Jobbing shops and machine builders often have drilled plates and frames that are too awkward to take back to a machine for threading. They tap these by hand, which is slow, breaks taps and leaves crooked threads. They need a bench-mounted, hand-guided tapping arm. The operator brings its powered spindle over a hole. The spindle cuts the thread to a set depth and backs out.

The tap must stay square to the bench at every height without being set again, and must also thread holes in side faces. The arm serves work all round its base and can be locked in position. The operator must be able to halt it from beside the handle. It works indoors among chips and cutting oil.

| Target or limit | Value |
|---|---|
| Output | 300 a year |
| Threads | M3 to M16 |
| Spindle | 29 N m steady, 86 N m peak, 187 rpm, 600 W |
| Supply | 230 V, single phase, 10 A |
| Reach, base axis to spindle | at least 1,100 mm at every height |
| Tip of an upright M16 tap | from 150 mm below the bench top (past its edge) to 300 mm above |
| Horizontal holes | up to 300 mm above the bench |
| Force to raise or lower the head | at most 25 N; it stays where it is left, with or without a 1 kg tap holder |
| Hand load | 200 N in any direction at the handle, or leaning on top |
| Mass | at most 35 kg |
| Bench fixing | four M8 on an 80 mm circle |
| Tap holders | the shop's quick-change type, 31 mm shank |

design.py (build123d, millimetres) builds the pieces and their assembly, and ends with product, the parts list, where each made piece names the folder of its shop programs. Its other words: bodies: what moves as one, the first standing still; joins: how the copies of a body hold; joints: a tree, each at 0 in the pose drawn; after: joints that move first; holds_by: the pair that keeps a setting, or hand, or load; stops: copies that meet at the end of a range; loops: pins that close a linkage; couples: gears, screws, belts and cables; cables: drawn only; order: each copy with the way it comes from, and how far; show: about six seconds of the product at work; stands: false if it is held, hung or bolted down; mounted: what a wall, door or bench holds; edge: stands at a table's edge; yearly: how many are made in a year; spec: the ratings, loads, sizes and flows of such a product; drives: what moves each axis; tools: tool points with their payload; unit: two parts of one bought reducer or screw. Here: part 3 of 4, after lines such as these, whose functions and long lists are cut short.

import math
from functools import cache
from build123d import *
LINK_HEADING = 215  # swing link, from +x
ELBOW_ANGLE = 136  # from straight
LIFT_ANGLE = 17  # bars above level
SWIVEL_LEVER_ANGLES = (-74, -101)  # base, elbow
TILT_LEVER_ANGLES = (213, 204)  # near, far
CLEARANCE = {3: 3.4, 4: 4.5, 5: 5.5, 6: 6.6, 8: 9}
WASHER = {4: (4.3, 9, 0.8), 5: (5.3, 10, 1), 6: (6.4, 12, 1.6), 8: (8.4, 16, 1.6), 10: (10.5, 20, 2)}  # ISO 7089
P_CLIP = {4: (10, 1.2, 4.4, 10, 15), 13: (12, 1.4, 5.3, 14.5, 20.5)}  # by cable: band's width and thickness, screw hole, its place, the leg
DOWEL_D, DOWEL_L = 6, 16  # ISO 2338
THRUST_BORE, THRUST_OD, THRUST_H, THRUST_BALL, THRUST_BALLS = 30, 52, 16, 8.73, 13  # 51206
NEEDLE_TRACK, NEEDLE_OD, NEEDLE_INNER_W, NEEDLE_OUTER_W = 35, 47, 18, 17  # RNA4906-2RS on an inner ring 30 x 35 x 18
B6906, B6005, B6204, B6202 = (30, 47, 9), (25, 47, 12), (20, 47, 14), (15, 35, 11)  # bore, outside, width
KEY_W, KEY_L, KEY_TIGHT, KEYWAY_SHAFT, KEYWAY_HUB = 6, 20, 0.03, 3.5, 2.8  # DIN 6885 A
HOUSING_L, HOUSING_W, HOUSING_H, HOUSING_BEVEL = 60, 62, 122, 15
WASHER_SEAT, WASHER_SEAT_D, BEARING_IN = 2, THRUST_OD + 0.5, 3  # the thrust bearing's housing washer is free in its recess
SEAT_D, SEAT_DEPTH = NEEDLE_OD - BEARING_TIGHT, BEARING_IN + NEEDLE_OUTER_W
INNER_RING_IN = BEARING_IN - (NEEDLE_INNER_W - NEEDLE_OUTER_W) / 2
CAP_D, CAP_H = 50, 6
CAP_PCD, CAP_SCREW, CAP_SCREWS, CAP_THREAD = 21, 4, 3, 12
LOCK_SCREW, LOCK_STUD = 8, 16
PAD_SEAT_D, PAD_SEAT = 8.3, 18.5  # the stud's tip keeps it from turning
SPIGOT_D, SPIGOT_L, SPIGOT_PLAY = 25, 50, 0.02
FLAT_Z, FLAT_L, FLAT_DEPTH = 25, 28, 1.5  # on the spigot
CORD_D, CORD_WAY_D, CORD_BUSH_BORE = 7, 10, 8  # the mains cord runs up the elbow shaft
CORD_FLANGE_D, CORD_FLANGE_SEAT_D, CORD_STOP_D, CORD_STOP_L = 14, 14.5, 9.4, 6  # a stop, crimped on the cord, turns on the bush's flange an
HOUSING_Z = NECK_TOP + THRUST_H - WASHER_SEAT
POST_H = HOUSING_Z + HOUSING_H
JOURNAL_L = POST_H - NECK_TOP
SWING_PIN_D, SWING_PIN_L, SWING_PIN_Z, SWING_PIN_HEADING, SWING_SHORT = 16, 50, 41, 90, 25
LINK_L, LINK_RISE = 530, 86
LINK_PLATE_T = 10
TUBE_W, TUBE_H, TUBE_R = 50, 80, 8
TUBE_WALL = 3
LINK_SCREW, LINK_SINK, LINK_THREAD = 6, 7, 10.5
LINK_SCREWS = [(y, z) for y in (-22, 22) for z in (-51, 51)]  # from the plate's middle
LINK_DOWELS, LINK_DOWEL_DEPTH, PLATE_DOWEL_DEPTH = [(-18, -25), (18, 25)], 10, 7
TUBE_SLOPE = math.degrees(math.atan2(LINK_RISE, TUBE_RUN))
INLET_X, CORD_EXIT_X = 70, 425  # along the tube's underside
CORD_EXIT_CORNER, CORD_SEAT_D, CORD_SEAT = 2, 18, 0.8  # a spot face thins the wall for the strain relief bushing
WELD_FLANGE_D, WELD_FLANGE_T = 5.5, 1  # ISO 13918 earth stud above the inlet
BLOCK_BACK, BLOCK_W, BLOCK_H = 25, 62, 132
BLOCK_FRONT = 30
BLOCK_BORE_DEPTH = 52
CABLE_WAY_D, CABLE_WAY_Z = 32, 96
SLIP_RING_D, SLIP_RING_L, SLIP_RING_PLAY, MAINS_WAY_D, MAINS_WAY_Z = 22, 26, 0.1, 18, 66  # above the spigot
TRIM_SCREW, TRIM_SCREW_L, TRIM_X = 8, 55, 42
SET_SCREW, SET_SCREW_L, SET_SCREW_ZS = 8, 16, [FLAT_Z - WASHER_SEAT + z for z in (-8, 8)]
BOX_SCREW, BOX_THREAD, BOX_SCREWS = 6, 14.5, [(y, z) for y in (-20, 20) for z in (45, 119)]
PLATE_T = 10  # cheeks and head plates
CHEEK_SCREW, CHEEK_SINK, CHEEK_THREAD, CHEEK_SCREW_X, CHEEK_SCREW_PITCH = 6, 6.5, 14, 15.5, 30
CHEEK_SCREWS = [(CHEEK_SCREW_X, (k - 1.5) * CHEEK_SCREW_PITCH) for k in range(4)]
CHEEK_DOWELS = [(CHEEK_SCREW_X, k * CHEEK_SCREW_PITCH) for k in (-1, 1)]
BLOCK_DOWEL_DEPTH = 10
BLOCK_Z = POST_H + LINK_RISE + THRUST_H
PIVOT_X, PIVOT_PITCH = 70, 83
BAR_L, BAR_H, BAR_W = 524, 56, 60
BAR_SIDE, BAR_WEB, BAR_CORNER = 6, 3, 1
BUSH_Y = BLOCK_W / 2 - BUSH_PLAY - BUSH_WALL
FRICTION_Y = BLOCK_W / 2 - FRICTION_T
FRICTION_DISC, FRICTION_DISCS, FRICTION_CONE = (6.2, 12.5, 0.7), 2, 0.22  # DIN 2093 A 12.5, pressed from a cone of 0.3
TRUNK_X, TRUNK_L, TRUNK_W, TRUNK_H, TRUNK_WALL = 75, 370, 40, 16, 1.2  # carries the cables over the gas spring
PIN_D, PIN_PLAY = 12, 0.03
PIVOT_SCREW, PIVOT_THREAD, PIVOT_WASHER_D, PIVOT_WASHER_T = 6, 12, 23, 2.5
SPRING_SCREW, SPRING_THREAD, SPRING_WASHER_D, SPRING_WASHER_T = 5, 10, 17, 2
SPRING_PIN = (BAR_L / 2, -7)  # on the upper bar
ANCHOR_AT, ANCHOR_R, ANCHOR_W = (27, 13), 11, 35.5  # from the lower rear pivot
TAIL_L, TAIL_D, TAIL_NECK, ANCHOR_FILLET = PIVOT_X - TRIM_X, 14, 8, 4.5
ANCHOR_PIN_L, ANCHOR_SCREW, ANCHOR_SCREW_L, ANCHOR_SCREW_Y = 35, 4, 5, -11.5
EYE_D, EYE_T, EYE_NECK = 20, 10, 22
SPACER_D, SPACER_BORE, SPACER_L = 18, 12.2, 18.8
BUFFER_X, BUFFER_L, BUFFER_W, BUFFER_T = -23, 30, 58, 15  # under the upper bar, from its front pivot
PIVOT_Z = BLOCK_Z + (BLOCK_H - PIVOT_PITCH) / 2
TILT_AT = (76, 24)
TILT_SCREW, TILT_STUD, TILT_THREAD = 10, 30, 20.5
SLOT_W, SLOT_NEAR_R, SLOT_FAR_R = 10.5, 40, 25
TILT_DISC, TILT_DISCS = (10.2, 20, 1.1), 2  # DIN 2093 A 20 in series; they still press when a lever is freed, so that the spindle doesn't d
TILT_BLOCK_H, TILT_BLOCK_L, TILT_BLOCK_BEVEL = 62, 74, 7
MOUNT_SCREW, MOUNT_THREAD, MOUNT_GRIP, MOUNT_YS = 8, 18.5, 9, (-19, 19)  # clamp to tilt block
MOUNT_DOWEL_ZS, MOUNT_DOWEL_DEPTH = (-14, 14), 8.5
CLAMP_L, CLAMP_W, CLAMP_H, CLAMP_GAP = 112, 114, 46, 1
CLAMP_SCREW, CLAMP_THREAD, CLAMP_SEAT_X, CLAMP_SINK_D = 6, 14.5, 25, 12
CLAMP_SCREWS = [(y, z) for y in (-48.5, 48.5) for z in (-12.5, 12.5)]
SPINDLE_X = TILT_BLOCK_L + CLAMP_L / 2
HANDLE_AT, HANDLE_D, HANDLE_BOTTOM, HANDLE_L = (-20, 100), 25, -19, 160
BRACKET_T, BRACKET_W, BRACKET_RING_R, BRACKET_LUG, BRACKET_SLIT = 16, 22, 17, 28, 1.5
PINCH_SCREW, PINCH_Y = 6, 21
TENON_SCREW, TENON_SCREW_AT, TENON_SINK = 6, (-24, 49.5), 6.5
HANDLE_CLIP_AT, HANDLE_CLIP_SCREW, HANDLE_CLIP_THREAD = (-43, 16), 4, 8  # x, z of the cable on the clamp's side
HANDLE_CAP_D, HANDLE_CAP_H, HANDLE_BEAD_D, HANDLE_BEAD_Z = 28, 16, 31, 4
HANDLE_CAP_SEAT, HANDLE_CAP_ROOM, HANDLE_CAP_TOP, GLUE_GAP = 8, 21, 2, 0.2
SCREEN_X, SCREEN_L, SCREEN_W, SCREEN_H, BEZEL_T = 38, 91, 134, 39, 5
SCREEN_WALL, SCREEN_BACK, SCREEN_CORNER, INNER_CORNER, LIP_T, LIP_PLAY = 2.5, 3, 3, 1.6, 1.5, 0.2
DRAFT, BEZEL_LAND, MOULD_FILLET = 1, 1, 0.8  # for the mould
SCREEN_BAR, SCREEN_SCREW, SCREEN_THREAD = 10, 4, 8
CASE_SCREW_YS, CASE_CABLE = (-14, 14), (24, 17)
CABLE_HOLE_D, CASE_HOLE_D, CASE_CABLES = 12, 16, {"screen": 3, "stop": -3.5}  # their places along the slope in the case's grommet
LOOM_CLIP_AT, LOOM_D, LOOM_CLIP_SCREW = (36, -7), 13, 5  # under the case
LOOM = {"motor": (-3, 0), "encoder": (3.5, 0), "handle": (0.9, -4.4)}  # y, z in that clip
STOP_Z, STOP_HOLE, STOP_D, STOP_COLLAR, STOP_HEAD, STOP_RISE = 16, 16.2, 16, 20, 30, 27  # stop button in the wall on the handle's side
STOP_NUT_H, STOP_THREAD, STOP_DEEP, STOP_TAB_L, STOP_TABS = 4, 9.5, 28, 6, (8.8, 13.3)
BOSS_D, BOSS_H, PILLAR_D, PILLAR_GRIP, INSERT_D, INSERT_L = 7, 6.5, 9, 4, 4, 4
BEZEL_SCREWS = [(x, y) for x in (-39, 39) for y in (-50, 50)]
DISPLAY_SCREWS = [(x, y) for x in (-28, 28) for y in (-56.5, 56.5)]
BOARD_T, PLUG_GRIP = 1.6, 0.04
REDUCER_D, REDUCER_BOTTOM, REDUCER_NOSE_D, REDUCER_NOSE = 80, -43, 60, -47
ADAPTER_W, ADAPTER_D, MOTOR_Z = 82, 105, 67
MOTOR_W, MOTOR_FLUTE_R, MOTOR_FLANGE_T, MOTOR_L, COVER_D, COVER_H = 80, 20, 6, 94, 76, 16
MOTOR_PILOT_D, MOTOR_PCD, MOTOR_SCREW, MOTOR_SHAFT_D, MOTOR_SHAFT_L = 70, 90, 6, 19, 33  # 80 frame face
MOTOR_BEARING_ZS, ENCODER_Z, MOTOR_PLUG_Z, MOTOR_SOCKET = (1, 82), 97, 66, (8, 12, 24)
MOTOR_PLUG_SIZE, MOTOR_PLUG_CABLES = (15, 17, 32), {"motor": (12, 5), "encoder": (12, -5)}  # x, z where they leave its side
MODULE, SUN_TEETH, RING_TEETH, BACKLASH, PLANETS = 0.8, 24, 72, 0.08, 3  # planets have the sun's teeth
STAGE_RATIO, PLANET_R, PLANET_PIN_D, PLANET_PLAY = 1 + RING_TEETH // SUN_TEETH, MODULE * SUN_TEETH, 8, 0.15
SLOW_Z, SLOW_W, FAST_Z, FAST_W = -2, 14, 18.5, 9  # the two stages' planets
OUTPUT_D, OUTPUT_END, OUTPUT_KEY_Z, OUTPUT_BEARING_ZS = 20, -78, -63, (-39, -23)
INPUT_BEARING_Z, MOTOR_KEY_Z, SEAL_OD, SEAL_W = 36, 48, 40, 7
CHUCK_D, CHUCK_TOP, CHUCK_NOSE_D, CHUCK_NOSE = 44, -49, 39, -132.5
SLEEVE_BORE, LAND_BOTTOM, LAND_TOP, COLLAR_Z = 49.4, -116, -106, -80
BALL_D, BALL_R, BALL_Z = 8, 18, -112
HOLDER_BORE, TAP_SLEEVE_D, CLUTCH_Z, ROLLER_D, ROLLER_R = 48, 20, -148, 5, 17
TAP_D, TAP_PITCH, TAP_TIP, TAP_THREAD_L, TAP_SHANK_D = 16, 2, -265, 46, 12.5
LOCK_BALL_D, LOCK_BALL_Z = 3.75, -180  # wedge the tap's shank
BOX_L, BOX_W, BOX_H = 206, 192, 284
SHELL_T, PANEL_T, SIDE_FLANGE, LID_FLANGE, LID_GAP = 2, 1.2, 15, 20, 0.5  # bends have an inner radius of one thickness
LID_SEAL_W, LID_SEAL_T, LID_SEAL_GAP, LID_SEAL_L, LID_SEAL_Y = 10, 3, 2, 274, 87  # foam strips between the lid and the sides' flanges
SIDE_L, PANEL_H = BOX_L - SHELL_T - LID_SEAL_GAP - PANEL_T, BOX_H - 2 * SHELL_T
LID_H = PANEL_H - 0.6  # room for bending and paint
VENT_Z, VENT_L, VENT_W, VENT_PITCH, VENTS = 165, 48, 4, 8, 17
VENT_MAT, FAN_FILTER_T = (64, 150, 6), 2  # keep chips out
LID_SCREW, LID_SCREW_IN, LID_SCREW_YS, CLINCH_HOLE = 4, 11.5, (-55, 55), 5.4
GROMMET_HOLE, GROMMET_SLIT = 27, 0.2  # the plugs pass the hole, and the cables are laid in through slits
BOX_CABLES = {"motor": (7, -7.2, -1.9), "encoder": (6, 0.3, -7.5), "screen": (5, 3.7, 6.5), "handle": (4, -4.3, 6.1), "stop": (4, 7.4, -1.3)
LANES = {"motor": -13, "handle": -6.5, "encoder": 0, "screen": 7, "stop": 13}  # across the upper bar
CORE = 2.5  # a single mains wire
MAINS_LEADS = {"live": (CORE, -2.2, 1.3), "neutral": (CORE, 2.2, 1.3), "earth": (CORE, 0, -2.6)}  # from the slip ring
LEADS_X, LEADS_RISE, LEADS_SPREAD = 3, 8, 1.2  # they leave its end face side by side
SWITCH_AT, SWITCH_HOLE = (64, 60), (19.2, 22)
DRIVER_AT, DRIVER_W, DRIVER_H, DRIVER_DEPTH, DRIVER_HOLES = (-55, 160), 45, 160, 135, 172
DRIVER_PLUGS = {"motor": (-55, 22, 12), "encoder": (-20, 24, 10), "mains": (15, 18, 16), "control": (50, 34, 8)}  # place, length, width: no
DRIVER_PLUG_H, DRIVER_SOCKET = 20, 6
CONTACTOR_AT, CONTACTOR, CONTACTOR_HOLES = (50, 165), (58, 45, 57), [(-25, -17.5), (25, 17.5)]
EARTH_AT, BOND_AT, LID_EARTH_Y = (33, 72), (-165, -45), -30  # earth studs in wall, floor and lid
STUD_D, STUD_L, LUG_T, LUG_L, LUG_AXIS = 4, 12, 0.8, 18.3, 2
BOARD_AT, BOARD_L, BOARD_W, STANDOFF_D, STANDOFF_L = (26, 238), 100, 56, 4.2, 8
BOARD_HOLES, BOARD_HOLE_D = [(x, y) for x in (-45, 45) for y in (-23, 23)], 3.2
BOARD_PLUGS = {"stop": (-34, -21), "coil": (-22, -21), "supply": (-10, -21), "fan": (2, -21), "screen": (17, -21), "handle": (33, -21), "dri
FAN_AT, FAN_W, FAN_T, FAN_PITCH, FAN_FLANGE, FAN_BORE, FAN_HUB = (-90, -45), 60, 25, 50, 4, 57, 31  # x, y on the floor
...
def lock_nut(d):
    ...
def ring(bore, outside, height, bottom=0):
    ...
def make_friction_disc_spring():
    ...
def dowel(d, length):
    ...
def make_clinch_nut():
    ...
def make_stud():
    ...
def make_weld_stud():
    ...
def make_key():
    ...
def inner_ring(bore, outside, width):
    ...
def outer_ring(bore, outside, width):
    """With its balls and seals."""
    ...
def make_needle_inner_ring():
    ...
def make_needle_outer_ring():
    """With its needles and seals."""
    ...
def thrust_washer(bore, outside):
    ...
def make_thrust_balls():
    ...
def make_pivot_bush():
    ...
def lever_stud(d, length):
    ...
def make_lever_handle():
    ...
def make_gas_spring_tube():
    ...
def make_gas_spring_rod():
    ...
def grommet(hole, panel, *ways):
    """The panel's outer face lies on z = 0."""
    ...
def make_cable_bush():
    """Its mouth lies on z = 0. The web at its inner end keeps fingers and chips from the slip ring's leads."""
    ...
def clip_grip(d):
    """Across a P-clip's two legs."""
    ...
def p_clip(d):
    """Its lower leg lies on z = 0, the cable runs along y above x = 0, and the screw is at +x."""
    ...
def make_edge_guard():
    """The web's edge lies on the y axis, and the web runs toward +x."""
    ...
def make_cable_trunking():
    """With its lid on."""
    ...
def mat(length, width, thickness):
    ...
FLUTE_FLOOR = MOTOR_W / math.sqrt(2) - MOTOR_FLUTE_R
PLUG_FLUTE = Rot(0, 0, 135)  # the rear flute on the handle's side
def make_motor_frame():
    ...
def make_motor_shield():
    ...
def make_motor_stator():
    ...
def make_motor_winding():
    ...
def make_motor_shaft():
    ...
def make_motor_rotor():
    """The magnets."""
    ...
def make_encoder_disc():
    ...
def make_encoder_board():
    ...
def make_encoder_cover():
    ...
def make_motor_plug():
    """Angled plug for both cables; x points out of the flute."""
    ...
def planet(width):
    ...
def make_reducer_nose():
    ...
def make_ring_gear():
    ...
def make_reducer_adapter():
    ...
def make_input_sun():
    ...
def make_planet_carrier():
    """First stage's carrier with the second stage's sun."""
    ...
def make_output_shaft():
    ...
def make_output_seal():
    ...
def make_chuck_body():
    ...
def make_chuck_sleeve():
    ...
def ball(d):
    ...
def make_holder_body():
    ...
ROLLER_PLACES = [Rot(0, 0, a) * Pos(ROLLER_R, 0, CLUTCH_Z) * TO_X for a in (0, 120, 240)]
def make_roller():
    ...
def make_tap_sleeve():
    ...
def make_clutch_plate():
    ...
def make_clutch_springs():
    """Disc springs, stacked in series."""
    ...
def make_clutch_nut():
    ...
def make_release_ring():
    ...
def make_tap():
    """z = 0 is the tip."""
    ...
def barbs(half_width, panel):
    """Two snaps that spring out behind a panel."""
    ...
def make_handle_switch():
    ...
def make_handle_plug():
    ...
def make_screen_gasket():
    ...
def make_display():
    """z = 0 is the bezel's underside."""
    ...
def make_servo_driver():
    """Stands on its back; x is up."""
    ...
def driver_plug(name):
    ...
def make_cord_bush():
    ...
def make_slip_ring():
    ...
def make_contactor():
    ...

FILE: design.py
def make_mains_filter():
    length, width, height = FILTER
    with BuildPart() as can:
        Box(length, width, height, align=UP)
        fillet(can.edges().filter_by(Axis.Z), 3)
        with BuildSketch():
            SlotCenterToCenter(FILTER_HOLES, 12, rotation=90)
            with GridLocations(0, FILTER_HOLES, 1, 2):
                Circle(CLEARANCE[4] / 2, mode=Mode.SUBTRACT)
        extrude(amount=1)
    return can.part


def make_filter_terminals():
    length, width, height = FILTER
    with BuildPart() as terminals:
        with Locations((0, 0, height)):
            Box(length - 6, width - 10, 2, align=UP)
            with GridLocations(length - 16, 16, 2, 2):
                Box(8, 10, 8, align=UP)  # shrouded tabs
    return terminals.part


def make_power_supply():
    length, width, height = SUPPLY
    with BuildPart() as supply:
        Box(length, width, 1.5, align=UP)
        with Locations((-7, 0)):
            Box(length - 14, width, height, align=UP)
            with Locations((0, 0, height)), GridLocations(8, 8, 6, 4):
                Cylinder(2.5, 2, mode=Mode.SUBTRACT)
        Box(length, width - 4, 4.5, align=UP)
        with GridLocations(SUPPLY_HOLES, 0, 2, 1):
            Cylinder(1.5, 3.5, align=UP, mode=Mode.SUBTRACT)
        add(make_supply_terminals(), mode=Mode.SUBTRACT)
    return supply.part


def make_supply_terminals():
    with BuildPart() as terminals:
        with Locations((SUPPLY[0] / 2 - 8, 0, 4.5)):
            Box(11, 42, 12, align=UP)
            with Locations((0, 0, 12)), GridLocations(0, 8, 1, 5):
                Box(8, 6.5, 3, mode=Mode.SUBTRACT)  # live, neutral, earth, 0 V, 24 V
        with Locations((0, 0, 4.5)):  # the board that carries them, caught under the cover
            Box(SUPPLY[0] - 5, 42, BOARD_T, align=UP)
            Box(SUPPLY[0] - 34, SUPPLY[1] - 4, BOARD_T, align=UP)
    return terminals.part


def make_fan_frame():
    with BuildPart() as frame:
        with BuildSketch(Plane.XY, Plane.XY.offset(FAN_T - FAN_FLANGE)):
            RectangleRounded(FAN_W, FAN_W, 4)
        extrude(amount=FAN_FLANGE)
        disc(FAN_W - 0.4, 0, FAN_T)
        disc(FAN_BORE, 0, FAN_T, Mode.SUBTRACT)
        disc(FAN_HUB, FAN_T - 3, FAN_T)
        with Locations((0, 0, FAN_T)), PolarLocations(0, 3):
            Box(FAN_BORE / 2 + 0.5, 4, 3, align=(Align.MIN, Align.CENTER, Align.MAX))
        with GridLocations(FAN_PITCH, FAN_PITCH, 2, 2):
            Hole(2.15)
    return frame.part


def make_fan_rotor():
    with BuildPart() as rotor:
        disc(FAN_HUB, 1, FAN_T - 3)
        with Locations(*[Rot(0, 0, 360 * k / 7) * Pos(0.34 * FAN_BORE, 0, 11.5) * Rot(50, 0, 0) for k in range(7)]):
            Box(14, 20, 1.2)
    return rotor.part


def make_fan_filter():
    with BuildPart() as mesh:
        with BuildSketch():
            RectangleRounded(FAN_W, FAN_W, 4)
            with GridLocations(FAN_PITCH, FAN_PITCH, 2, 2):
                Circle(CLEARANCE[4] / 2, mode=Mode.SUBTRACT)
        extrude(amount=FAN_FILTER_T)
    return mesh.part


def make_stop_button():
    """z = 0 is the panel's outer face."""
    with BuildPart() as button:
        disc(STOP_COLLAR, 0, 5)
        fillet(rims(button, STOP_COLLAR, 5), 1.2)
        disc(STOP_D, -STOP_THREAD, 0)
        disc(13.4, 0, 5, Mode.SUBTRACT)
    return button.part


def make_stop_button_head():
    with BuildPart() as head:
        disc(STOP_HEAD, STOP_RISE - 14, STOP_RISE)
        fillet(rims(head, STOP_HEAD, STOP_RISE), 7)
        disc(13.1, 4.2, STOP_RISE - 14)
    return head.part


def make_stop_button_contacts():
    with BuildPart() as contacts:
        with Locations((0, 0, -STOP_THREAD)):
            Box(STOP_COLLAR, STOP_COLLAR, 6, align=DOWN)
            with GridLocations(STOP_TABS[0], 0, 2, 1):
                Box(STOP_TABS[0] - 0.3, 17.8, STOP_DEEP - STOP_THREAD, align=DOWN)
        with Locations((0, 0, -STOP_DEEP)), GridLocations(*STOP_TABS, 2, 2):
            Box(2.8, 0.5, STOP_TAB_L, align=DOWN)
    return contacts.part


def make_mains_switch():
    with BuildPart() as switch:
        Box(SWITCH_HOLE[0] + 2, SWITCH_HOLE[1] + 2, 2, align=UP)
        Box(SWITCH_HOLE[0] - 0.3, SWITCH_HOLE[1] - 0.3, 16, align=DOWN)
        barbs(SWITCH_HOLE[0] / 2, SHELL_T)
        with BuildSketch(Plane.XZ):
            Polygon((-7, 2), (7, 2), (7, 6), (0, 3.5), (-7, 3), align=None)
        extrude(amount=9, both=True)
        with Locations((0, 0, -16)), GridLocations(10, 12, 2, 2):
            Box(0.8, 4.8, 8, align=DOWN)
    return switch.part


def make_strain_relief_bush_bushing():
    tail, corner = STRAIN_RELIEF_BUSH_LENGTH - STRAIN_RELIEF_BUSH_HEAD_T, min(STRAIN_RELIEF_BUSH_CORD_W, STRAIN_RELIEF_BUSH_CORD_H) / 2 - 0.01
    with BuildPart() as bushing:
        Cylinder(STRAIN_RELIEF_BUSH_HOLE / 2 - 0.1, STRAIN_RELIEF_BUSH_PANEL + 0.1, align=(Align.CENTER, Align.CENTER, Align.MAX))
        with Locations((0, 0, -tail)):
            Cone(STRAIN_RELIEF_BUSH_HOLE / 2 - 0.9, STRAIN_RELIEF_BUSH_HOLE / 2 + 0.5, tail - STRAIN_RELIEF_BUSH_PANEL - 0.1, align=(Align.CENTER, Align.CENTER, Align.MIN))  # snaps behind the panel
        Box(2 * STRAIN_RELIEF_BUSH_HOLE, STRAIN_RELIEF_BUSH_FLATS - 0.2, 2 * STRAIN_RELIEF_BUSH_LENGTH, mode=Mode.INTERSECT)
        with BuildSketch():
            Circle(STRAIN_RELIEF_BUSH_HEAD / 2)
            Rectangle(STRAIN_RELIEF_BUSH_HEAD, STRAIN_RELIEF_BUSH_FLATS + 2.4, mode=Mode.INTERSECT)
        extrude(amount=STRAIN_RELIEF_BUSH_HEAD_T)
        fillet(bushing.faces().sort_by(Axis.Z)[-1].edges(), 0.8)
        with BuildSketch(Plane.XY.offset(-tail)):
            RectangleRounded(STRAIN_RELIEF_BUSH_CORD_W, STRAIN_RELIEF_BUSH_CORD_H, corner)
        extrude(amount=STRAIN_RELIEF_BUSH_LENGTH, mode=Mode.SUBTRACT)
        for y, z in ((0.5, -tail), (-0.5, -0.35 * tail), (0.5, 0.4 * STRAIN_RELIEF_BUSH_HEAD_T)):
            with BuildSketch(Plane.XY.offset(z)):
                with Locations((0, y)):
                    RectangleRounded(STRAIN_RELIEF_BUSH_CORD_W, STRAIN_RELIEF_BUSH_CORD_H, corner)
            extrude(amount=0.4 * tail, mode=Mode.SUBTRACT)  # what stays between are the ridges that bend and grip the cord
        with Locations((0, 0, -tail)):
            Box(2 * STRAIN_RELIEF_BUSH_HOLE, 0.3, tail, align=(Align.CENTER, Align.CENTER, Align.MIN), mode=Mode.SUBTRACT)  # split between the halves
        with Locations((0, 0, 0)):
            Box(STRAIN_RELIEF_BUSH_HEAD, 0.3, STRAIN_RELIEF_BUSH_HEAD_T, align=(Align.MAX, Align.CENTER, Align.MIN), mode=Mode.SUBTRACT)  # the other side of the head is the hinge
    return bushing.part


def make_iec_inlet_inlet():
    floor = IEC_INLET_T - 16.5  # the pins stand on it
    with BuildPart() as inlet:
        with BuildSketch():
            RectangleRounded(IEC_INLET_CORE, IEC_INLET_H, 2)
            for x in IEC_INLET_SCREWS:
                with Locations((x, 0)):
                    Circle(IEC_INLET_W / 2 - abs(x))
            make_hull()
        extrude(amount=IEC_INLET_T)
        with BuildSketch():
            RectangleRounded(IEC_INLET_CUT_W - 0.4, IEC_INLET_CUT_H - 0.4, IEC_INLET_CUT_R + 0.3)
        extrude(amount=-IEC_INLET_BEHIND)
        with BuildSketch(Plane.XY.offset(IEC_INLET_T)):
            with Locations((0, IEC_INLET_INLET_Y)):
                Polygon((-12.3, -8.3), (12.3, -8.3), (12.3, 3.3), (7.3, 8.3), (-7.3, 8.3), (-12.3, 3.3), align=None)
        extrude(amount=-16.5, mode=Mode.SUBTRACT)
        with Locations((-7, IEC_INLET_INLET_Y - 2, floor - 0.5), (7, IEC_INLET_INLET_Y - 2, floor - 0.5), (0, IEC_INLET_INLET_Y + 2, floor - 0.5)):
            Box(2, 4, 15.5, align=(Align.CENTER, Align.CENTER, Align.MIN))
        with Locations((-7, IEC_INLET_INLET_Y - 2, -IEC_INLET_BEHIND), (7, IEC_INLET_INLET_Y - 2, -IEC_INLET_BEHIND), (0, IEC_INLET_INLET_Y + 2, -IEC_INLET_BEHIND)):
            Box(0.8, IEC_INLET_TAB, 2 * IEC_INLET_TAB_L)
        for x in IEC_INLET_SCREWS:
            with Locations((x, 0, IEC_INLET_T)):
                CounterSinkHole(IEC_INLET_SCREW / 2, 3.2)
        for side in IEC_INLET_CLIPS:  # snaps that spring out behind the panel
            with BuildSketch(Plane.XZ):
                Polygon((side * (IEC_INLET_CUT_W / 2 - 0.5), -IEC_INLET_PANEL - 0.1), (side * (IEC_INLET_CUT_W / 2 + 1), -IEC_INLET_PANEL - 0.1), (side * (IEC_INLET_CUT_W / 2 - 0.5), -IEC_INLET_PANEL - 7), align=None)
            extrude(amount=4, both=True)
        for y in IEC_INLET_FUSE_Y:
            with BuildSketch(Plane.XY.offset(IEC_INLET_T)):
                with Locations((0, y)):
                    Rectangle(24, 8)
                    Rectangle(23, 7, mode=Mode.SUBTRACT)
                with Locations((0, y + 3)):
                    Rectangle(7, 2)  # notch to pull the drawer out
            extrude(amount=-1.5, mode=Mode.SUBTRACT)
    return inlet.part


@cache
def make_ring_terminal():
    with BuildPart() as terminal:
        with BuildSketch():
            Circle(4.25)
            Rectangle(9, 3.4, align=(Align.MIN, Align.CENTER))
            Circle(2.15, mode=Mode.SUBTRACT)
        extrude(amount=LUG_T)
        with Locations(Pos(0, 0, LUG_AXIS) * TO_X):
            disc(4.9, 7.8, LUG_L)
    return terminal.part


SWING_PIN = Rot(0, 0, SWING_PIN_HEADING) * Pos(0, 0, SWING_PIN_Z) * TO_X
LINK = Rot(0, 0, LINK_HEADING)
BASE_HOUSING = LINK * Pos(0, 0, HOUSING_Z)
ELBOW_HOUSING = LINK * Pos(LINK_L, 0, HOUSING_Z + LINK_RISE) * Rot(0, 0, 180)
HOUSINGS = (BASE_HOUSING, ELBOW_HOUSING)
LINK_PLATES = [h * Pos(HOUSING_L / 2, 0, HOUSING_H / 2) * Plane.YZ.location for h in HOUSINGS]
TUBE = BASE_HOUSING * Pos(HOUSING_L / 2 + LINK_PLATE_T, 0, HOUSING_H / 2) * Rot(0, -TUBE_SLOPE, 0)
INLET = TUBE * Pos(INLET_X, 0, -TUBE_H / 2) * OVER * Rot(0, 0, 90)
LINK_STUD = TUBE * Pos(INLET_X, 0, TUBE_H / 2 - TUBE_WALL) * OVER
ARM = LINK * Pos(LINK_L, 0, 0) * Rot(0, 0, ELBOW_ANGLE)
BLOCK = ARM * Pos(0, 0, BLOCK_Z)
ELBOW_SHAFT = BLOCK * Pos(0, 0, -WASHER_SEAT - JOURNAL_L)
CAPS = (Pos(0, 0, POST_H), ELBOW_SHAFT * Rot(0, 180, 0))
THRUSTS = (BASE_HOUSING * Pos(0, 0, WASHER_SEAT) * OVER, ELBOW_HOUSING * Pos(0, 0, HOUSING_H - WASHER_SEAT))
CHEEKS = (BLOCK * Pos(0, -BLOCK_W / 2, BLOCK_H / 2) * TO_NEAR, BLOCK * Pos(0, BLOCK_W / 2, BLOCK_H / 2) * TO_Y)
LOWER_BAR, UPPER_BAR = (ARM * Pos(PIVOT_X, 0, PIVOT_Z + z) * Rot(0, -LIFT_ANGLE, 0) for z in (0, PIVOT_PITCH))
HEAD = LOWER_BAR * Pos(BAR_L, 0, 0) * Rot(0, LIFT_ANGLE, 0)
TILT = HEAD * Pos(TILT_AT[0], 0, TILT_AT[1])
PIVOTS = (LOWER_BAR, UPPER_BAR, HEAD, HEAD * Pos(0, 0, PIVOT_PITCH), TILT)
ROD_PIN = UPPER_BAR * Pos(SPRING_PIN[0], 0, SPRING_PIN[1])
ANCHOR = ARM * Pos(PIVOT_X, 0, PIVOT_Z)
ANCHOR_PIN = ANCHOR * Pos(ANCHOR_AT[0], 0, ANCHOR_AT[1])
TRIM = ANCHOR * Pos(-TAIL_L, 0, 0)
TRIM_GRIP = TAIL_D / 2 + WASHER[TRIM_SCREW][2]
SPRING_REACH = (ANCHOR_PIN.inverse() * ROD_PIN).position

SPRING = ANCHOR_PIN * Rot(0, -math.degrees(math.atan2(SPRING_REACH.Z, SPRING_REACH.X)), 0)
SPINDLE = TILT * Pos(SPINDLE_X, 0, 0)
MOTOR = SPINDLE * Pos(0, 0, MOTOR_Z)
MOTOR_PLUG = MOTOR * PLUG_FLUTE * Pos(FLUTE_FLOOR, 0, MOTOR_PLUG_Z)
FAST_PLANETS, SLOW_PLANETS = ([SPINDLE * Pos(x, y, z) * Rot(0, 0, 180 / SUN_TEETH) for x, y in circle_of(PLANET_R, PLANETS)] for z in (FAST_Z, SLOW_Z))
HANDLE = SPINDLE * Pos(*HANDLE_AT, 0)
HANDLE_CAP = HANDLE * Pos(0, 0, HANDLE_BOTTOM + HANDLE_L - HANDLE_CAP_SEAT)
SCREEN = HEAD * SCREEN_ON_HEAD
BEZEL = SCREEN * Pos(0, 0, SCREEN_H)
STOP_BUTTON = SCREEN * Pos(0, SCREEN_W / 2 - (SCREEN_H - STOP_Z) * math.tan(math.radians(DRAFT)), STOP_Z) * Rot(-90 - DRAFT, 0, 0)
LOOM_CLIP, LOOM_BOLT = SCREEN * Pos(*LOOM_CLIP_AT, 0) * OVER * Rot(0, 0, 90), SCREEN * Pos(*LOOM_CLIP_HOLE, 0)
HANDLE_CLIP, HANDLE_CLIP_D = SPINDLE * Pos(HANDLE_CLIP_AT[0], CLAMP_W / 2, HANDLE_CLIP_AT[1]) * TO_Y, BOX_CABLES["handle"][0]
HANDLE_BOLT = SPINDLE * Pos(*HANDLE_CLIP_HOLE) * TO_Y * Pos(0, 0, clip_grip(HANDLE_CLIP_D))
BOX = BLOCK * Pos(-BLOCK_BACK, 0, 0)
SWIVEL_LEVERS = [h * Pos(0, -PAD_SEAT - LOCK_STUD, HOUSING_H / 2) * TO_NEAR * Rot(0, 0, a) for h, a in zip(HOUSINGS, SWIVEL_LEVER_ANGLES)]
TILT_WASHERS = (TILT * Pos(SLOT_NEAR_R, -BLOCK_W / 2 - PLATE_T, 0) * TO_NEAR, TILT * Pos(SLOT_FAR_R, BLOCK_W / 2 + PLATE_T, 0) * TO_Y)
TILT_LEVERS = [w * Pos(0, 0, WASHER[TILT_SCREW][2] + TILT_DISCS * TILT_DISC[2]) * Rot(0, 0, a) for w, a in zip(TILT_WASHERS, TILT_LEVER_ANGLES)]
BUSH_PLACES = [p for pivot, y in ((LOWER_BAR, BUSH_Y), (LOWER_BAR * Pos(BAR_L, 0, 0), FRICTION_Y), (UPPER_BAR, BUSH_Y), (UPPER_BAR * Pos(BAR_L, 0, 0), BUSH_Y)) for p in both_sides(pivot, y)]
PIVOT_SCREW_SEATS = [p for pivot in PIVOTS for p in both_sides(pivot, BLOCK_W / 2 + PLATE_T + PIVOT_WASHER_T)]
FRICTION_SCREW = 4  # the near one of the lower front pivot


def on_front(place):
    return BOX * Pos(0, *place) * TO_X


def on_wall(place, height=0):
    """Inside the box's front wall; x is up."""
    return BOX * Pos(-SHELL_T - height, *place) * TO_BACK


def on_floor(place, height=0):
    return BOX * Pos(*place, SHELL_T + height)


def on_driver(plug):
    return on_wall(DRIVER_AT, DRIVER_DEPTH - DRIVER_SOCKET) * Pos(DRIVER_PLUGS[plug][0], 0, 0)


BOARD = on_wall(BOARD_AT, STANDOFF_L - SHELL_T) * Rot(0, 0, -90)
LID = BOX * Pos(-BOX_L, 0, BOX_H / 2) * TO_X * Rot(0, 0, 180)
LID_FIXINGS = [BOX * Pos(x, y, z) * turn for z, turn in ((0, OVER), (BOX_H, Pos())) for x, y in LID_SCREWS]
EARTH_STUDS = [(on_wall(EARTH_AT), [180]), (on_floor(BOND_AT), [90, 270, 0]), (LID * LID_STUD * Pos(0, 0, PANEL_T), [270]), (LINK_STUD * Pos(0, 0, WELD_FLANGE_T), [180])]  # with the ways that their lugs point

if __name__ == "__main__":
    assembly = Compound(children=[
        make_base_post(),  # Base post-1
        SWING_PIN * dowel(SWING_PIN_D, SWING_PIN_L),  # Swing pin-1
        *[p * thrust_washer(THRUST_BORE + 2, THRUST_OD) for p in THRUSTS],  # Thrust housing washer
        *[p * Pos(0, 0, THRUST_H / 2) * make_thrust_balls() for p in THRUSTS],  # Thrust balls
        *[p * Pos(0, 0, THRUST_H) * OVER * thrust_washer(THRUST_BORE, THRUST_OD - 0.2) for p in THRUSTS],  # Thrust shaft washer
        *[p * make_swivel_housing() for p in HOUSINGS],  # Swivel housing
        *[h * Pos(0, 0, z) * make_needle_inner_ring() for h in HOUSINGS for z in (INNER_RING_IN, HOUSING_H - INNER_RING_IN - NEEDLE_INNER_W)],  # Swivel inner ring
        *[h * Pos(0, 0, z) * make_needle_outer_ring() for h in HOUSINGS for z in (BEARING_IN, HOUSING_H - SEAT_DEPTH)],  # Swivel outer ring
        CAPS[0] * make_end_cap(),  # End cap-1
        CAPS[1] * make_cord_cap(),  # Cord cap-1
        CAPS[1] * make_cord_bush(),  # Cord bush-1
        CAPS[1] * ring(CORD_D, CORD_STOP_D, CORD_STOP_L, -CORD_STOP_L),  # Cord stop-1
        *[p * Pos(x, y, CAP_H) * countersunk_screw(CAP_SCREW, 16) for p in CAPS for x, y in circle_of(CAP_PCD / 2, CAP_SCREWS)],  # End cap screw
        *[p * Pos(0, 0, HOUSING_H / 2) * make_lock_pad() for p in HOUSINGS],  # Lock pad
        *[p * lever_stud(LOCK_SCREW, LOCK_STUD) for p in SWIVEL_LEVERS],  # Swivel lever stud
        *[p * make_lever_handle() for p in SWIVEL_LEVERS],  # Swivel lever
        TUBE * make_link_tube(),  # Link tube-1
        INLET * make_iec_inlet_inlet(),  # Mains inlet-1
        LINK_STUD * make_weld_stud(),  # Weld stud-1
        TUBE * Pos(CORD_EXIT_X, 0, CORD_SEAT - TUBE_H / 2) * OVER * make_strain_relief_bush_bushing(),  # Cord grommet-1
        *[p * make_link_plate() for p in LINK_PLATES],  # Link plate
        LINK * make_swing_lug(),  # Swing lug-1
        *[p * Pos(x, y, LINK_PLATE_T - LINK_SINK) * socket_screw(LINK_SCREW, 12) for p in LINK_PLATES for x, y in LINK_SCREWS],  # Link screw
        *[p * Pos(x, y, 0.5 - LINK_DOWEL_DEPTH) * dowel(DOWEL_D, DOWEL_L) for p in LINK_PLATES for x, y in LINK_DOWELS],  # Link dowel
        ELBOW_SHAFT * make_elbow_shaft(),  # Elbow shaft-1
        BLOCK * make_elbow_block(),  # Elbow block-1
        BLOCK * Pos(0, 0, BLOCK_BORE_DEPTH - WASHER_SEAT) * make_slip_ring(),  # Slip ring-1
        *[BLOCK * Pos(SPIGOT_D / 2 - FLAT_DEPTH + SET_SCREW_L, 0, z) * TO_X * set_screw(SET_SCREW, SET_SCREW_L) for z in SET_SCREW_ZS],  # Shaft set screw
        BLOCK * Pos(BLOCK_FRONT, 0, CABLE_WAY_Z) * TO_X * make_cable_bush(),  # Cable bush-1
        *[p * make_cheek() for p in CHEEKS],  # Cheek
        *[p * Pos(x, y, PLATE_T - CHEEK_SINK) * socket_screw(CHEEK_SCREW, 16) for p in CHEEKS for x, y in CHEEK_SCREWS],  # Cheek screw
        *[p * Pos(x, y, 0.3 - BLOCK_DOWEL_DEPTH) * dowel(DOWEL_D, DOWEL_L) for p in CHEEKS for x, y in CHEEK_DOWELS],  # Cheek dowel
        LOWER_BAR * make_lower_bar(),  # Lower bar-1
        UPPER_BAR * make_upper_bar(),  # Upper bar-1
        UPPER_BAR * Pos(BAR_L + BUFFER_X, 0, -(BAR_H + BUFFER_T) / 2) * make_lift_buffer(),  # Lift buffer-1
        *[UPPER_BAR * Pos(x, 0, (BAR_WEB - BAR_H) / 2) * Rot(0, 0, a) * make_edge_guard() for x, a in ((0, 0), (BAR_L, 180))],  # Edge guard
        UPPER_BAR * Pos(TRUNK_X, 0, (BAR_H - TRUNK_H) / 2 - BAR_WEB) * make_cable_trunking(),  # Cable trunking-1
        LOWER_BAR * Pos(BAR_L, 0, 0) * make_tilt_dog(),  # Tilt dog-1
        *[p * make_pivot_bush() for p in BUSH_PLACES],  # Pivot bush
        *[p * make_friction_washer() for p in both_sides(HEAD, FRICTION_Y)],  # Friction washer
        *[PIVOT_SCREW_SEATS[FRICTION_SCREW] * Pos(0, 0, k * FRICTION_DISC[2]) * make_friction_disc_spring() for k in range(FRICTION_DISCS)],  # Friction disc spring
        *[p * TO_Y * make_pivot_pin() for p in PIVOTS],  # Pivot pin
        *[p * make_pivot_washer() for pivot in PIVOTS for p in both_sides(pivot, BLOCK_W / 2 + PLATE_T)],  # Pivot washer
        *[p * Pos(0, 0, (k == FRICTION_SCREW) * (FRICTION_DISCS * FRICTION_DISC[2] + FRICTION_CONE)) * button_screw(PIVOT_SCREW, 12) for k, p in enumerate(PIVOT_SCREW_SEATS)],  # Pivot screw
        ANCHOR * make_spring_anchor(),  # Spring anchor-1
        ANCHOR_PIN * Pos(0, -ANCHOR_PIN_L / 2, 0) * TO_Y * dowel(PIN_D, ANCHOR_PIN_L),  # Anchor pin-1
        ANCHOR_PIN * Pos(0, ANCHOR_SCREW_Y, PIN_D / 2 + ANCHOR_SCREW_L) * set_screw(ANCHOR_SCREW, ANCHOR_SCREW_L),  # Anchor screw-1
        TRIM * OVER * Pos(0, 0, TRIM_GRIP) * hex_screw(TRIM_SCREW, TRIM_SCREW_L),  # Trim screw-1
        *[TRIM * turn * Pos(0, 0, TAIL_D / 2) * ring(*WASHER[TRIM_SCREW]) for turn in (OVER, Pos())],  # Trim washer
        TRIM * Pos(0, 0, TRIM_GRIP) * lock_nut(TRIM_SCREW),  # Trim nut-1
        SPRING * make_gas_spring_tube(),  # Gas spring tube-1
        SPRING * Pos(SPRING_REACH.length, 0, 0) * Rot(0, 180, 0) * make_gas_spring_rod(),  # Gas spring rod-1
        ROD_PIN * TO_Y * make_spring_pin(),  # Spring pin-1
        *[p * make_spring_pin_washer() for p in both_sides(ROD_PIN, BAR_W / 2)],  # Spring pin washer
        *[p * button_screw(SPRING_SCREW, 10) for p in both_sides(ROD_PIN, BAR_W / 2 + SPRING_WASHER_T)],  # Spring pin screw
        *[p * make_eye_spacer() for p in both_sides(ROD_PIN, (BAR_W / 2 - BAR_SIDE - SPACER_L + EYE_T / 2) / 2)],  # Eye spacer
        HEAD * Pos(0, -BLOCK_W / 2, 0) * TO_NEAR * make_near_head_plate(),  # Near head plate-1
        HEAD * Pos(0, BLOCK_W / 2 + PLATE_T, 0) * TO_NEAR * make_far_head_plate(),  # Far head plate-1
        TILT * make_tilt_block(),  # Tilt block-1
        *[p * ring(*WASHER[TILT_SCREW]) for p in TILT_WASHERS],  # Tilt washer
        *[p * Pos(0, 0, WASHER[TILT_SCREW][2] + k * TILT_DISC[2]) * ring(*TILT_DISC) for p in TILT_WASHERS for k in range(TILT_DISCS)],  # Tilt disc spring
        HEAD * Pos(UPRIGHT_X, -(BLOCK_W + PLATE_T) / 2, TILT_AT[1] + TILT_SCREW / 2) * make_upright_screw(),  # Upright screw-1
        *[p * lever_stud(TILT_SCREW, TILT_STUD) for p in TILT_LEVERS],  # Tilt lever stud
        *[p * make_lever_handle() for p in TILT_LEVERS],  # Tilt lever
        SPINDLE * make_clamp_body(),  # Clamp body-1
        *[TILT * Pos(TILT_BLOCK_L - DOWEL_L / 2, 0, z) * TO_X * dowel(DOWEL_D, DOWEL_L) for z in MOUNT_DOWEL_ZS],  # Mount dowel
        *[TILT * Pos(TILT_BLOCK_L + MOUNT_GRIP, y, 0) * TO_X * socket_screw(MOUNT_SCREW, 25) for y in MOUNT_YS],  # Mount screw
        SPINDLE * make_clamp_cap(),  # Clamp cap-1
        *[SPINDLE * Pos(CLAMP_SEAT_X, y, z) * TO_X * socket_screw(CLAMP_SCREW, 35) for y, z in CLAMP_SCREWS],  # Clamp screw
        HANDLE * make_handle_bracket(),  # Handle bracket-1
        SPINDLE * Pos(*TENON_SCREW_AT, TENON_SINK - CLAMP_H / 2) * OVER * socket_screw(TENON_SCREW, 20),  # Tenon screw-1
        HANDLE * Pos(BRACKET_W / 2, PINCH_Y, 0) * TO_X * socket_screw(PINCH_SCREW, 30),  # Pinch screw-1
        HANDLE * Pos(-BRACKET_W / 2, PINCH_Y, 0) * TO_BACK * lock_nut(PINCH_SCREW),  # Pinch nut-1
        HANDLE * Pos(0, 0, HANDLE_BOTTOM) * make_handle_tube(),  # Handle tube-1
        HANDLE * Pos(0, 0, HANDLE_BOTTOM) * make_handle_plug(),  # Handle plug-1
        HANDLE_CAP * make_handle_cap(),  # Handle cap-1
        HANDLE_CAP * Pos(0, 0, HANDLE_CAP_H) * make_handle_switch(),  # Handle switch-1
        HANDLE_CLIP * p_clip(HANDLE_CLIP_D),  # Handle clip-1
        HANDLE_BOLT * ring(*WASHER[HANDLE_CLIP_SCREW]),  # Handle clip washer-1
        HANDLE_BOLT * Pos(0, 0, WASHER[HANDLE_CLIP_SCREW][2]) * socket_screw(HANDLE_CLIP_SCREW, 10),  # Handle clip screw-1
        SCREEN * Pos(0, 0, -SCREEN_BAR / 2) * make_screen_bar(),  # Screen bar-1
        *[p * socket_screw(SCREEN_SCREW, 16) for p in both_sides(SCREEN * Pos(0, 0, -SCREEN_BAR / 2), BLOCK_W / 2 + PLATE_T)],  # Screen bar screw
        SCREEN * make_screen_case(),  # Screen case-1
        *[SCREEN * Pos(0, y, SCREEN_BACK) * ring(*WASHER[SCREEN_SCREW]) for y in CASE_SCREW_YS],  # Case washer
        *[SCREEN * Pos(0, y, SCREEN_BACK + WASHER[SCREEN_SCREW][2]) * socket_screw(SCREEN_SCREW, 12) for y in CASE_SCREW_YS],  # Case screw
        SCREEN * Pos(*CASE_CABLE, 0) * OVER * grommet(CASE_HOLE_D, SCREEN_BACK, *[(BOX_CABLES[name][0], 0, -x) for name, x in CASE_CABLES.items()]),  # Grommet-1
        LOOM_CLIP * p_clip(LOOM_D),  # Loom clip-1
        LOOM_BOLT * Pos(0, 0, SCREEN_BACK) * button_screw(LOOM_CLIP_SCREW, 16),  # Loom clip screw-1
        LOOM_BOLT * OVER * Pos(0, 0, clip_grip(LOOM_D)) * ring(*WASHER[LOOM_CLIP_SCREW]),  # Loom clip washer-1
        LOOM_BOLT * OVER * Pos(0, 0, clip_grip(LOOM_D) + WASHER[LOOM_CLIP_SCREW][2]) * lock_nut(LOOM_CLIP_SCREW),  # Loom clip nut-1
        STOP_BUTTON * make_stop_button(),  # Stop button body-1
        STOP_BUTTON * make_stop_button_head(),  # Stop button head-1
        STOP_BUTTON * Pos(0, 0, -SCREEN_WALL - STOP_NUT_H) * ring(STOP_D, STOP_COLLAR, STOP_NUT_H),  # Stop button nut-1
        STOP_BUTTON * make_stop_button_contacts(),  # Stop button contacts-1
        BEZEL * make_screen_bezel(),  # Screen bezel-1
        *[BEZEL * Pos(x, y, -BOSS_H) * OVER * ring(3, INSERT_D, INSERT_L, -INSERT_L) for x, y in BEZEL_SCREWS + DISPLAY_SCREWS],  # Insert
        *[BEZEL * Pos(x, y, -BOSS_H - PILLAR_GRIP) * OVER * socket_screw(3, 8) for x, y in BEZEL_SCREWS],  # Bezel screw
        BEZEL * make_screen_gasket(),  # Screen gasket-1
        BEZEL * make_display(),  # Touch screen-1
        *[BEZEL * Pos(x, y, -BOSS_H - BOARD_T) * OVER * socket_screw(3, 6) for x, y in DISPLAY_SCREWS],  # Display screw
        MOTOR * make_motor_frame(),  # Motor frame-1
        MOTOR * make_motor_shield(),  # Motor shield-1
        MOTOR * make_motor_stator(),  # Motor stator-1
        MOTOR * make_motor_winding(),  # Motor winding-1
        MOTOR * make_motor_shaft(),  # Motor shaft-1
        MOTOR * make_motor_rotor(),  # Motor rotor-1
        MOTOR * Pos(0, 0, MOTOR_BEARING_ZS[0]) * inner_ring(*B6204),  # Motor front inner ring-1
        MOTOR * Pos(0, 0, MOTOR_BEARING_ZS[0]) * outer_ring(*B6204),  # Motor front outer ring-1
        MOTOR * Pos(0, 0, MOTOR_BEARING_ZS[1]) * inner_ring(*B6202),  # Motor rear inner ring-1
        MOTOR * Pos(0, 0, MOTOR_BEARING_ZS[1]) * outer_ring(*B6202),  # Motor rear outer ring-1
        MOTOR * make_encoder_disc(),  # Encoder disc-1
        MOTOR * make_encoder_board(),  # Encoder board-1
        MOTOR * make_encoder_cover(),  # Encoder cover-1
        MOTOR_PLUG * make_motor_plug(),  # Motor plug-1
        *[MOTOR * Pos(x, y, MOTOR_FLANGE_T) * socket_screw(MOTOR_SCREW, 16) for x, y in circle_of(MOTOR_PCD / 2, 4, 45)],  # Motor screw
        *[SPINDLE * Pos(0, d / 2 - KEYWAY_SHAFT, z) * TO_Y * Rot(0, 0, 90) * make_key() for d, z in ((MOTOR_SHAFT_D, MOTOR_KEY_Z), (OUTPUT_D, OUTPUT_KEY_Z))],  # Key
        SPINDLE * make_reducer_adapter(),  # Reducer adapter-1
        SPINDLE * make_ring_gear(),  # Ring gear-1
        SPINDLE * make_reducer_nose(),  # Reducer nose-1
        SPINDLE * make_input_sun(),  # Input sun-1
        SPINDLE * Pos(0, 0, INPUT_BEARING_Z) * inner_ring(*B6906),  # Input inner ring-1
        SPINDLE * Pos(0, 0, INPUT_BEARING_Z) * outer_ring(*B6906),  # Input outer ring-1
        *[p * planet(FAST_W) for p in FAST_PLANETS],  # Fast planet
        SPINDLE * make_planet_carrier(),  # Planet carrier-1
        *[p * planet(SLOW_W) for p in SLOW_PLANETS],  # Slow planet
        SPINDLE * make_output_shaft(),  # Output shaft-1
        *[SPINDLE * Pos(0, 0, z) * inner_ring(*B6005) for z in OUTPUT_BEARING_ZS],  # Output inner ring
        *[SPINDLE * Pos(0, 0, z) * outer_ring(*B6005) for z in OUTPUT_BEARING_ZS],  # Output outer ring
        SPINDLE * Pos(0, 0, REDUCER_NOSE) * make_output_seal(),  # Output seal-1
        SPINDLE * make_chuck_body(),  # Chuck body-1
        SPINDLE * make_chuck_sleeve(),  # Chuck sleeve-1
        SPINDLE * Pos(0, 0, LAND_TOP) * ring(CHUCK_D + 1, SLEEVE_BORE - 1, COLLAR_Z - LAND_TOP),  # Chuck spring-1
        *[SPINDLE * Pos(x, y, BALL_Z) * ball(BALL_D) for x, y in circle_of(BALL_R, 3)],  # Chuck ball
        SPINDLE * Pos(0, OUTPUT_D / 2 - KEYWAY_SHAFT + KEY_W + 8, OUTPUT_KEY_Z) * TO_Y * set_screw(6, 8),  # Chuck set screw-1
        SPINDLE * make_holder_body(),  # Holder body-1
        SPINDLE * Pos(0, 0, CLUTCH_Z + 7) * ring(TAP_SLEEVE_D + 5, HOLDER_BORE - 6, 3),  # Holder thrust ring-1
        SPINDLE * make_tap_sleeve(),  # Tap sleeve-1
        *[SPINDLE * p * make_roller() for p in ROLLER_PLACES],  # Clutch roller
        SPINDLE * make_clutch_plate(),  # Clutch plate-1
        SPINDLE * make_clutch_springs(),  # Clutch springs-1
        SPINDLE * make_clutch_nut(),  # Clutch nut-1
        *[SPINDLE * Pos(x, y, LOCK_BALL_Z) * ball(LOCK_BALL_D) for x, y in circle_of((TAP_SHANK_D + LOCK_BALL_D) / 2, 3)],  # Tap lock ball
        SPINDLE * make_release_ring(),  # Release ring-1
        SPINDLE * Pos(0, 0, TAP_TIP) * make_tap(),  # Tap-1
        BOX * make_box_shell(),  # Box shell-1
        *[BOX * Pos(-SHELL_T - SIDE_L / 2, y, BOX_H / 2) * turn * make_box_side() for y, turn in ((-BOX_W / 2, TO_Y), (BOX_W / 2, TO_NEAR))],  # Box side
        LID * make_box_lid(),  # Box lid-1
        *[LID * Pos(0, k * LID_SEAL_Y, PANEL_T) * mat(LID_SEAL_L, LID_SEAL_W, LID_SEAL_T) for k in (-1, 1)],  # Lid seal
        LID * Pos(VENT_Z - BOX_H / 2, 0, PANEL_T) * mat(*VENT_MAT),  # Vent mat-1
        *[p * Pos(0, 0, (LID_H - BOX_H) / 2 - PANEL_T) * OVER * make_clinch_nut() for p in LID_FIXINGS],  # Lid nut
        *[p * button_screw(LID_SCREW, 8) for p in LID_FIXINGS],  # Lid screw
        *[on_wall(p) * ring(*WASHER[BOX_SCREW]) for p in BOX_SCREWS],  # Box washer
        *[on_wall(p, WASHER[BOX_SCREW][2]) * socket_screw(BOX_SCREW, 16) for p in BOX_SCREWS],  # Box screw
        on_front((0, CABLE_WAY_Z)) * grommet(GROMMET_HOLE, SHELL_T, *BOX_CABLES.values()),  # Box grommet-1
        on_front((0, MAINS_WAY_Z)) * grommet(CABLE_HOLE_D, SHELL_T, *MAINS_LEADS.values()),  # Lead grommet-1
        *[p * make_stud() for p in [on_wall(p, -SHELL_T) for p in WALL_STUDS] + [on_floor(p, -SHELL_T) for p in FLOOR_STUDS] + [LID * LID_STUD]],  # Stud
        *[on_wall(p, -SHELL_T) * ring(3, STANDOFF_D, STANDOFF_L) for p in WALL_STANDOFFS],  # Standoff
        on_wall(DRIVER_AT) * make_servo_driver(),  # Servo driver-1
        on_driver("motor") * driver_plug("motor"),  # Driver plug-1
        on_driver("encoder") * driver_plug("encoder"),  # Driver encoder plug-1
        on_driver("mains") * driver_plug("mains"),  # Driver mains plug-1
        on_driver("control") * driver_plug("control"),  # Driver control plug-1
        on_wall(CONTACTOR_AT) * make_contactor(),  # Contactor-1
        *[on_wall(p, 3) * lock_nut(4) for p in WALL_STUDS[:4]],  # Wall nut
        *[p * ring(*WASHER[4]) for p, _ in EARTH_STUDS],  # Earth washer
        *[p * Pos(0, 0, WASHER[4][2] + k * LUG_T) * Rot(0, 0, a) * make_ring_terminal() for p, lugs in EARTH_STUDS for k, a in enumerate(lugs)],  # Earth terminal
        *[p * Pos(0, 0, WASHER[4][2] + len(lugs) * LUG_T) * nut(4) for p, lugs in EARTH_STUDS],  # Earth nut
        BOARD * make_interface_board(),  # Interface board-1
        *[BOARD * Pos(x, y, BOARD_T) * socket_screw(3, 6) for x, y in BOARD_HOLES],  # Board screw
        on_floor(FILTER_AT) * make_mains_filter(),  # Mains filter-1
        on_floor(FILTER_AT) * make_filter_terminals(),  # Filter terminals-1
        *[on_floor(p, 1) * lock_nut(4) for p in FLOOR_STUDS[:2]],  # Floor nut
        on_floor(SUPPLY_AT) * Rot(0, 0, -90) * make_power_supply(),  # Power supply-1

        on_floor(SUPPLY_AT) * Rot(0, 0, -90) * make_supply_terminals(),  # Supply terminals-1
        *[on_floor(p, -SHELL_T) * OVER * button_screw(3, 5) for p in SUPPLY_SCREWS],  # Supply screw
        on_floor(FAN_AT) * make_fan_filter(),  # Fan filter-1
        on_floor(FAN_AT, FAN_FILTER_T) * make_fan_frame(),  # Fan frame-1
        on_floor(FAN_AT, FAN_FILTER_T) * make_fan_rotor(),  # Fan rotor-1
        *[on_floor(p, -SHELL_T) * OVER * button_screw(4, 16) for p in FAN_SCREWS],  # Fan screw
        *[on_floor(p, FAN_FILTER_T + FAN_FLANGE) * lock_nut(4) for p in FAN_SCREWS],  # Fan nut
        on_front(SWITCH_AT) * make_mains_switch(),  # Mains switch-1
    ])


# ================================================================ product
def at(frame, x=0, y=0, z=0):
    return [round(v, 4) for v in (frame * Pos(x, y, z)).position]


def way(frame, x, y, z):
    return [round(v, 6) for v in ((frame * Pos(x, y, z)).position - frame.position).normalized()]


def n(piece, *numbers):
    """Copies' names: n("Pin", 1, 3) are Pin-1 to Pin-3."""
    return [f"{piece}-{k}" for k in range(numbers[0], numbers[-1] + 1)]


def one(*pieces):
    return [f"{piece}-1" for piece in pieces]


def made(name, material, finish):
    return {name: {"folder": name.lower().replace(" ", "_"), "material": material, "finish": finish}}


def unit(name, parts, **more):
    """The pieces of one bought unit: piece: (material, finish, grams[, threads])."""
    return {piece: {"bought": name, "material": material, "finish": finish, "grams": grams, **({"threads": threads[0]} if threads else {}), **more} for piece, (material, finish, grams, *threads) in parts.items()}


def thread(male, d, pitch, start, end):
    return {"male": male, "d": d, "pitch": pitch, "from": list(start), "to": list(end)}


def put(copies, frame=None, direction=None, travel=0):
    return {"put": copies, **({"from": way(frame, *direction), "travel": travel} if frame is not None else {})}


def both(piece, first, frame, travel):
    """A near and a far copy, each from its own side."""
    return [put(n(piece, first), frame, NEAR, travel), put(n(piece, first + 1), frame, FAR, travel)]


def cable(d, finish, bend, *corners):
    """A cable through corners (body, frame, x, y, z), which it rounds with the bend radius."""
    points = [Vector(at(*corner[1:])) for corner in corners]
    ways = [(b - a).normalized() for a, b in zip(points, points[1:])]
    through = [(corners[0][0], points[0], ways[0])]
    for corner, point, before, after in zip(corners[1:], points[1:], ways, ways[1:]):
        half = math.radians(before.get_angle(after)) / 2
        reach = bend * math.tan(half)
        if half > 0.02:
            middle = point + (after - before).normalized() * bend * (1 / math.cos(half) - 1)
            through += [(corner[0], point - before * reach, before), (corner[0], middle, (before + after).normalized()), (corner[0], point + after * reach, after)]
        else:
            through.append((corner[0], point, before))
    through.append((corners[-1][0], points[-1], ways[-1]))
    through = [p for p, q in zip(through, through[1:] + [None]) if q is None or (p[1] - q[1]).length > 1]
    return {"d": d, "finish": finish, "through": [[body, [round(v, 2) for v in point], [round(v, 4) for v in heading]] for body, point, heading in through]}


def via(body, frame, *points):
    return [(body, frame, *point) for point in points]


def wire(d, finish, *points):
    """A lead inside the driver box."""
    return cable(d, finish, 3.2 * d, *via("elbow", BOX, *points))


def to_lug(k, reach, frame=BOX):
    """Straight into earth lug k, from that far off."""
    places = [p * Pos(0, 0, WASHER[4][2] + j * LUG_T) * Rot(0, 0, a) for p, lugs in EARTH_STUDS for j, a in enumerate(lugs)]
    end = Vector(at(frame.inverse() * places[k], LUG_L, 0, LUG_AXIS))
    return [tuple(end + Vector(reach)), tuple(end)]


def from_board(name, x, aside=0):
    """Out of one of the board's plugs, back to x."""
    y, z = BOARD_AT[0] - BOARD_PLUGS[name][0] + aside, BOARD_AT[1] + BOARD_PLUGS[name][1]
    return [(-STANDOFF_L - BOARD_T, y, z), (x, y, z)]


def from_driver(plug, x, aside=0, above=0):
    """Out of one of the driver's plugs, back to x."""
    y, z = DRIVER_AT[0] + aside, DRIVER_AT[1] + DRIVER_PLUGS[plug][0] + above
    return [(DRIVER_SOCKET - SHELL_T - DRIVER_DEPTH - DRIVER_PLUG_H, y, z), (x, y, z)]


def from_slip_ring(lead, x):
    """Up out of its end face, over its edge and down the slot to the grommet."""
    _, y, z = MAINS_LEADS[lead]
    up, down, aside, top = BLOCK_BACK + LEADS_X, BLOCK_BACK - SLIP_RING_D / 2 - CORE, LEADS_SPREAD * y, BLOCK_BORE_DEPTH - WASHER_SEAT + SLIP_RING_L
    return [(up, aside, top), (up, aside, top + LEADS_RISE), (down, aside, top + LEADS_RISE), (down, y, MAINS_WAY_Z + z), (x, y, MAINS_WAY_Z + z)]


def in_grommet(name, *xs):
    _, y, z = BOX_CABLES[name]
    return [(x, y, CABLE_WAY_Z + z) for x in xs]


def head_cable(name, finish, start, *end, grommet_from=None):
    """Through the box's grommet and the block, then inside the upper bar: under both pivot pins, and through the trunking between them."""
    d, lane = BOX_CABLES[name][0], LANES[name]
    return cable(d, finish, 3.1 * d, *via("elbow", BOX, *start, *in_grommet(name, grommet_from or start[-1][0], BLOCK_BACK + 26)),
                 *via("upper bar", UPPER_BAR, *[(x, lane, z) for x, z in BAR_WAY]), *end)


def through_loom_clip(name, *ends):
    y, z = LOOM[name]
    return via("head", SCREEN, *[(x, LOOM_CLIP_AT[1] + y, z - LOOM_D / 2 - P_CLIP[LOOM_D][1]) for x in ends])


def tilt_loop(name, behind, low, high):
    """From the loom clip to the motor's plug in an S, which the tilt draws out; behind: how far it stands off the plug's side."""
    y, (x, z) = LOOM_CLIP_AT[1] + LOOM[name][0], MOTOR_PLUG_CABLES[name]
    return [*through_loom_clip(name, 17, 52), *via("head", HEAD, (158, y, 66), (158, y, high)),
            *via("spindle carrier", MOTOR_PLUG, (x, behind, low), (x, behind, z), (x, MOTOR_PLUG_SIZE[1] / 2, z))]


def into_case(name, below, top):
    return via("head", SCREEN, *[(CASE_CABLE[0] + CASE_CABLES[name], CASE_CABLE[1], z) for z in (-below, top)])


WORLD = Pos()
NEAR, FAR, ABOVE, BELOW, FRONT, BACK = (0, -1, 0), (0, 1, 0), (0, 0, 1), (0, 0, -1), (1, 0, 0), (-1, 0, 0)
ALUMINIUM, PROFILE, STEEL, SHEET, TURNING = "aluminium 6061-T6", "aluminium 6063-T6", "steel C45", "steel DC01", "free-cutting steel 11SMnPb30"
BEARING_STEEL, GEAR_STEEL = "bearing steel 100Cr6", "case-hardening steel 16MnCr5"
GREEN, CYAN, ORANGE, WHITE, SALMON, VIOLET = "#10f010 paint", "#00e8e8 paint", "#ffa81c paint", "#f6f6f6 paint", "#ffb4a8 plastic", "#a8a8ff paint"
BAR_WAY = [(-2, -15), (20, -15), (62, 15), (458, 15), (500, -15), (BAR_L + 2, -15)]  # x, z of the cables' corners in the upper bar
HANDLE_CABLE_Y = CLAMP_W / 2 + HANDLE_CLIP_D / 2 + P_CLIP[HANDLE_CLIP_D][1]
LIVE, NEUTRAL, EARTH = "brown plastic", "blue plastic", "#9acd32 plastic"
FILTER_TOP, SUPPLY_TOP, CONTACTOR_TOP = SHELL_T + FILTER[2] + 8, SHELL_T + 15, 2 - SHELL_T - CONTACTOR[2]  # where wires meet their terminals
BRIGHT, BLACK, PLASTIC, GREY = "bright steel", "blackened steel", "black plastic", "grey plastic"
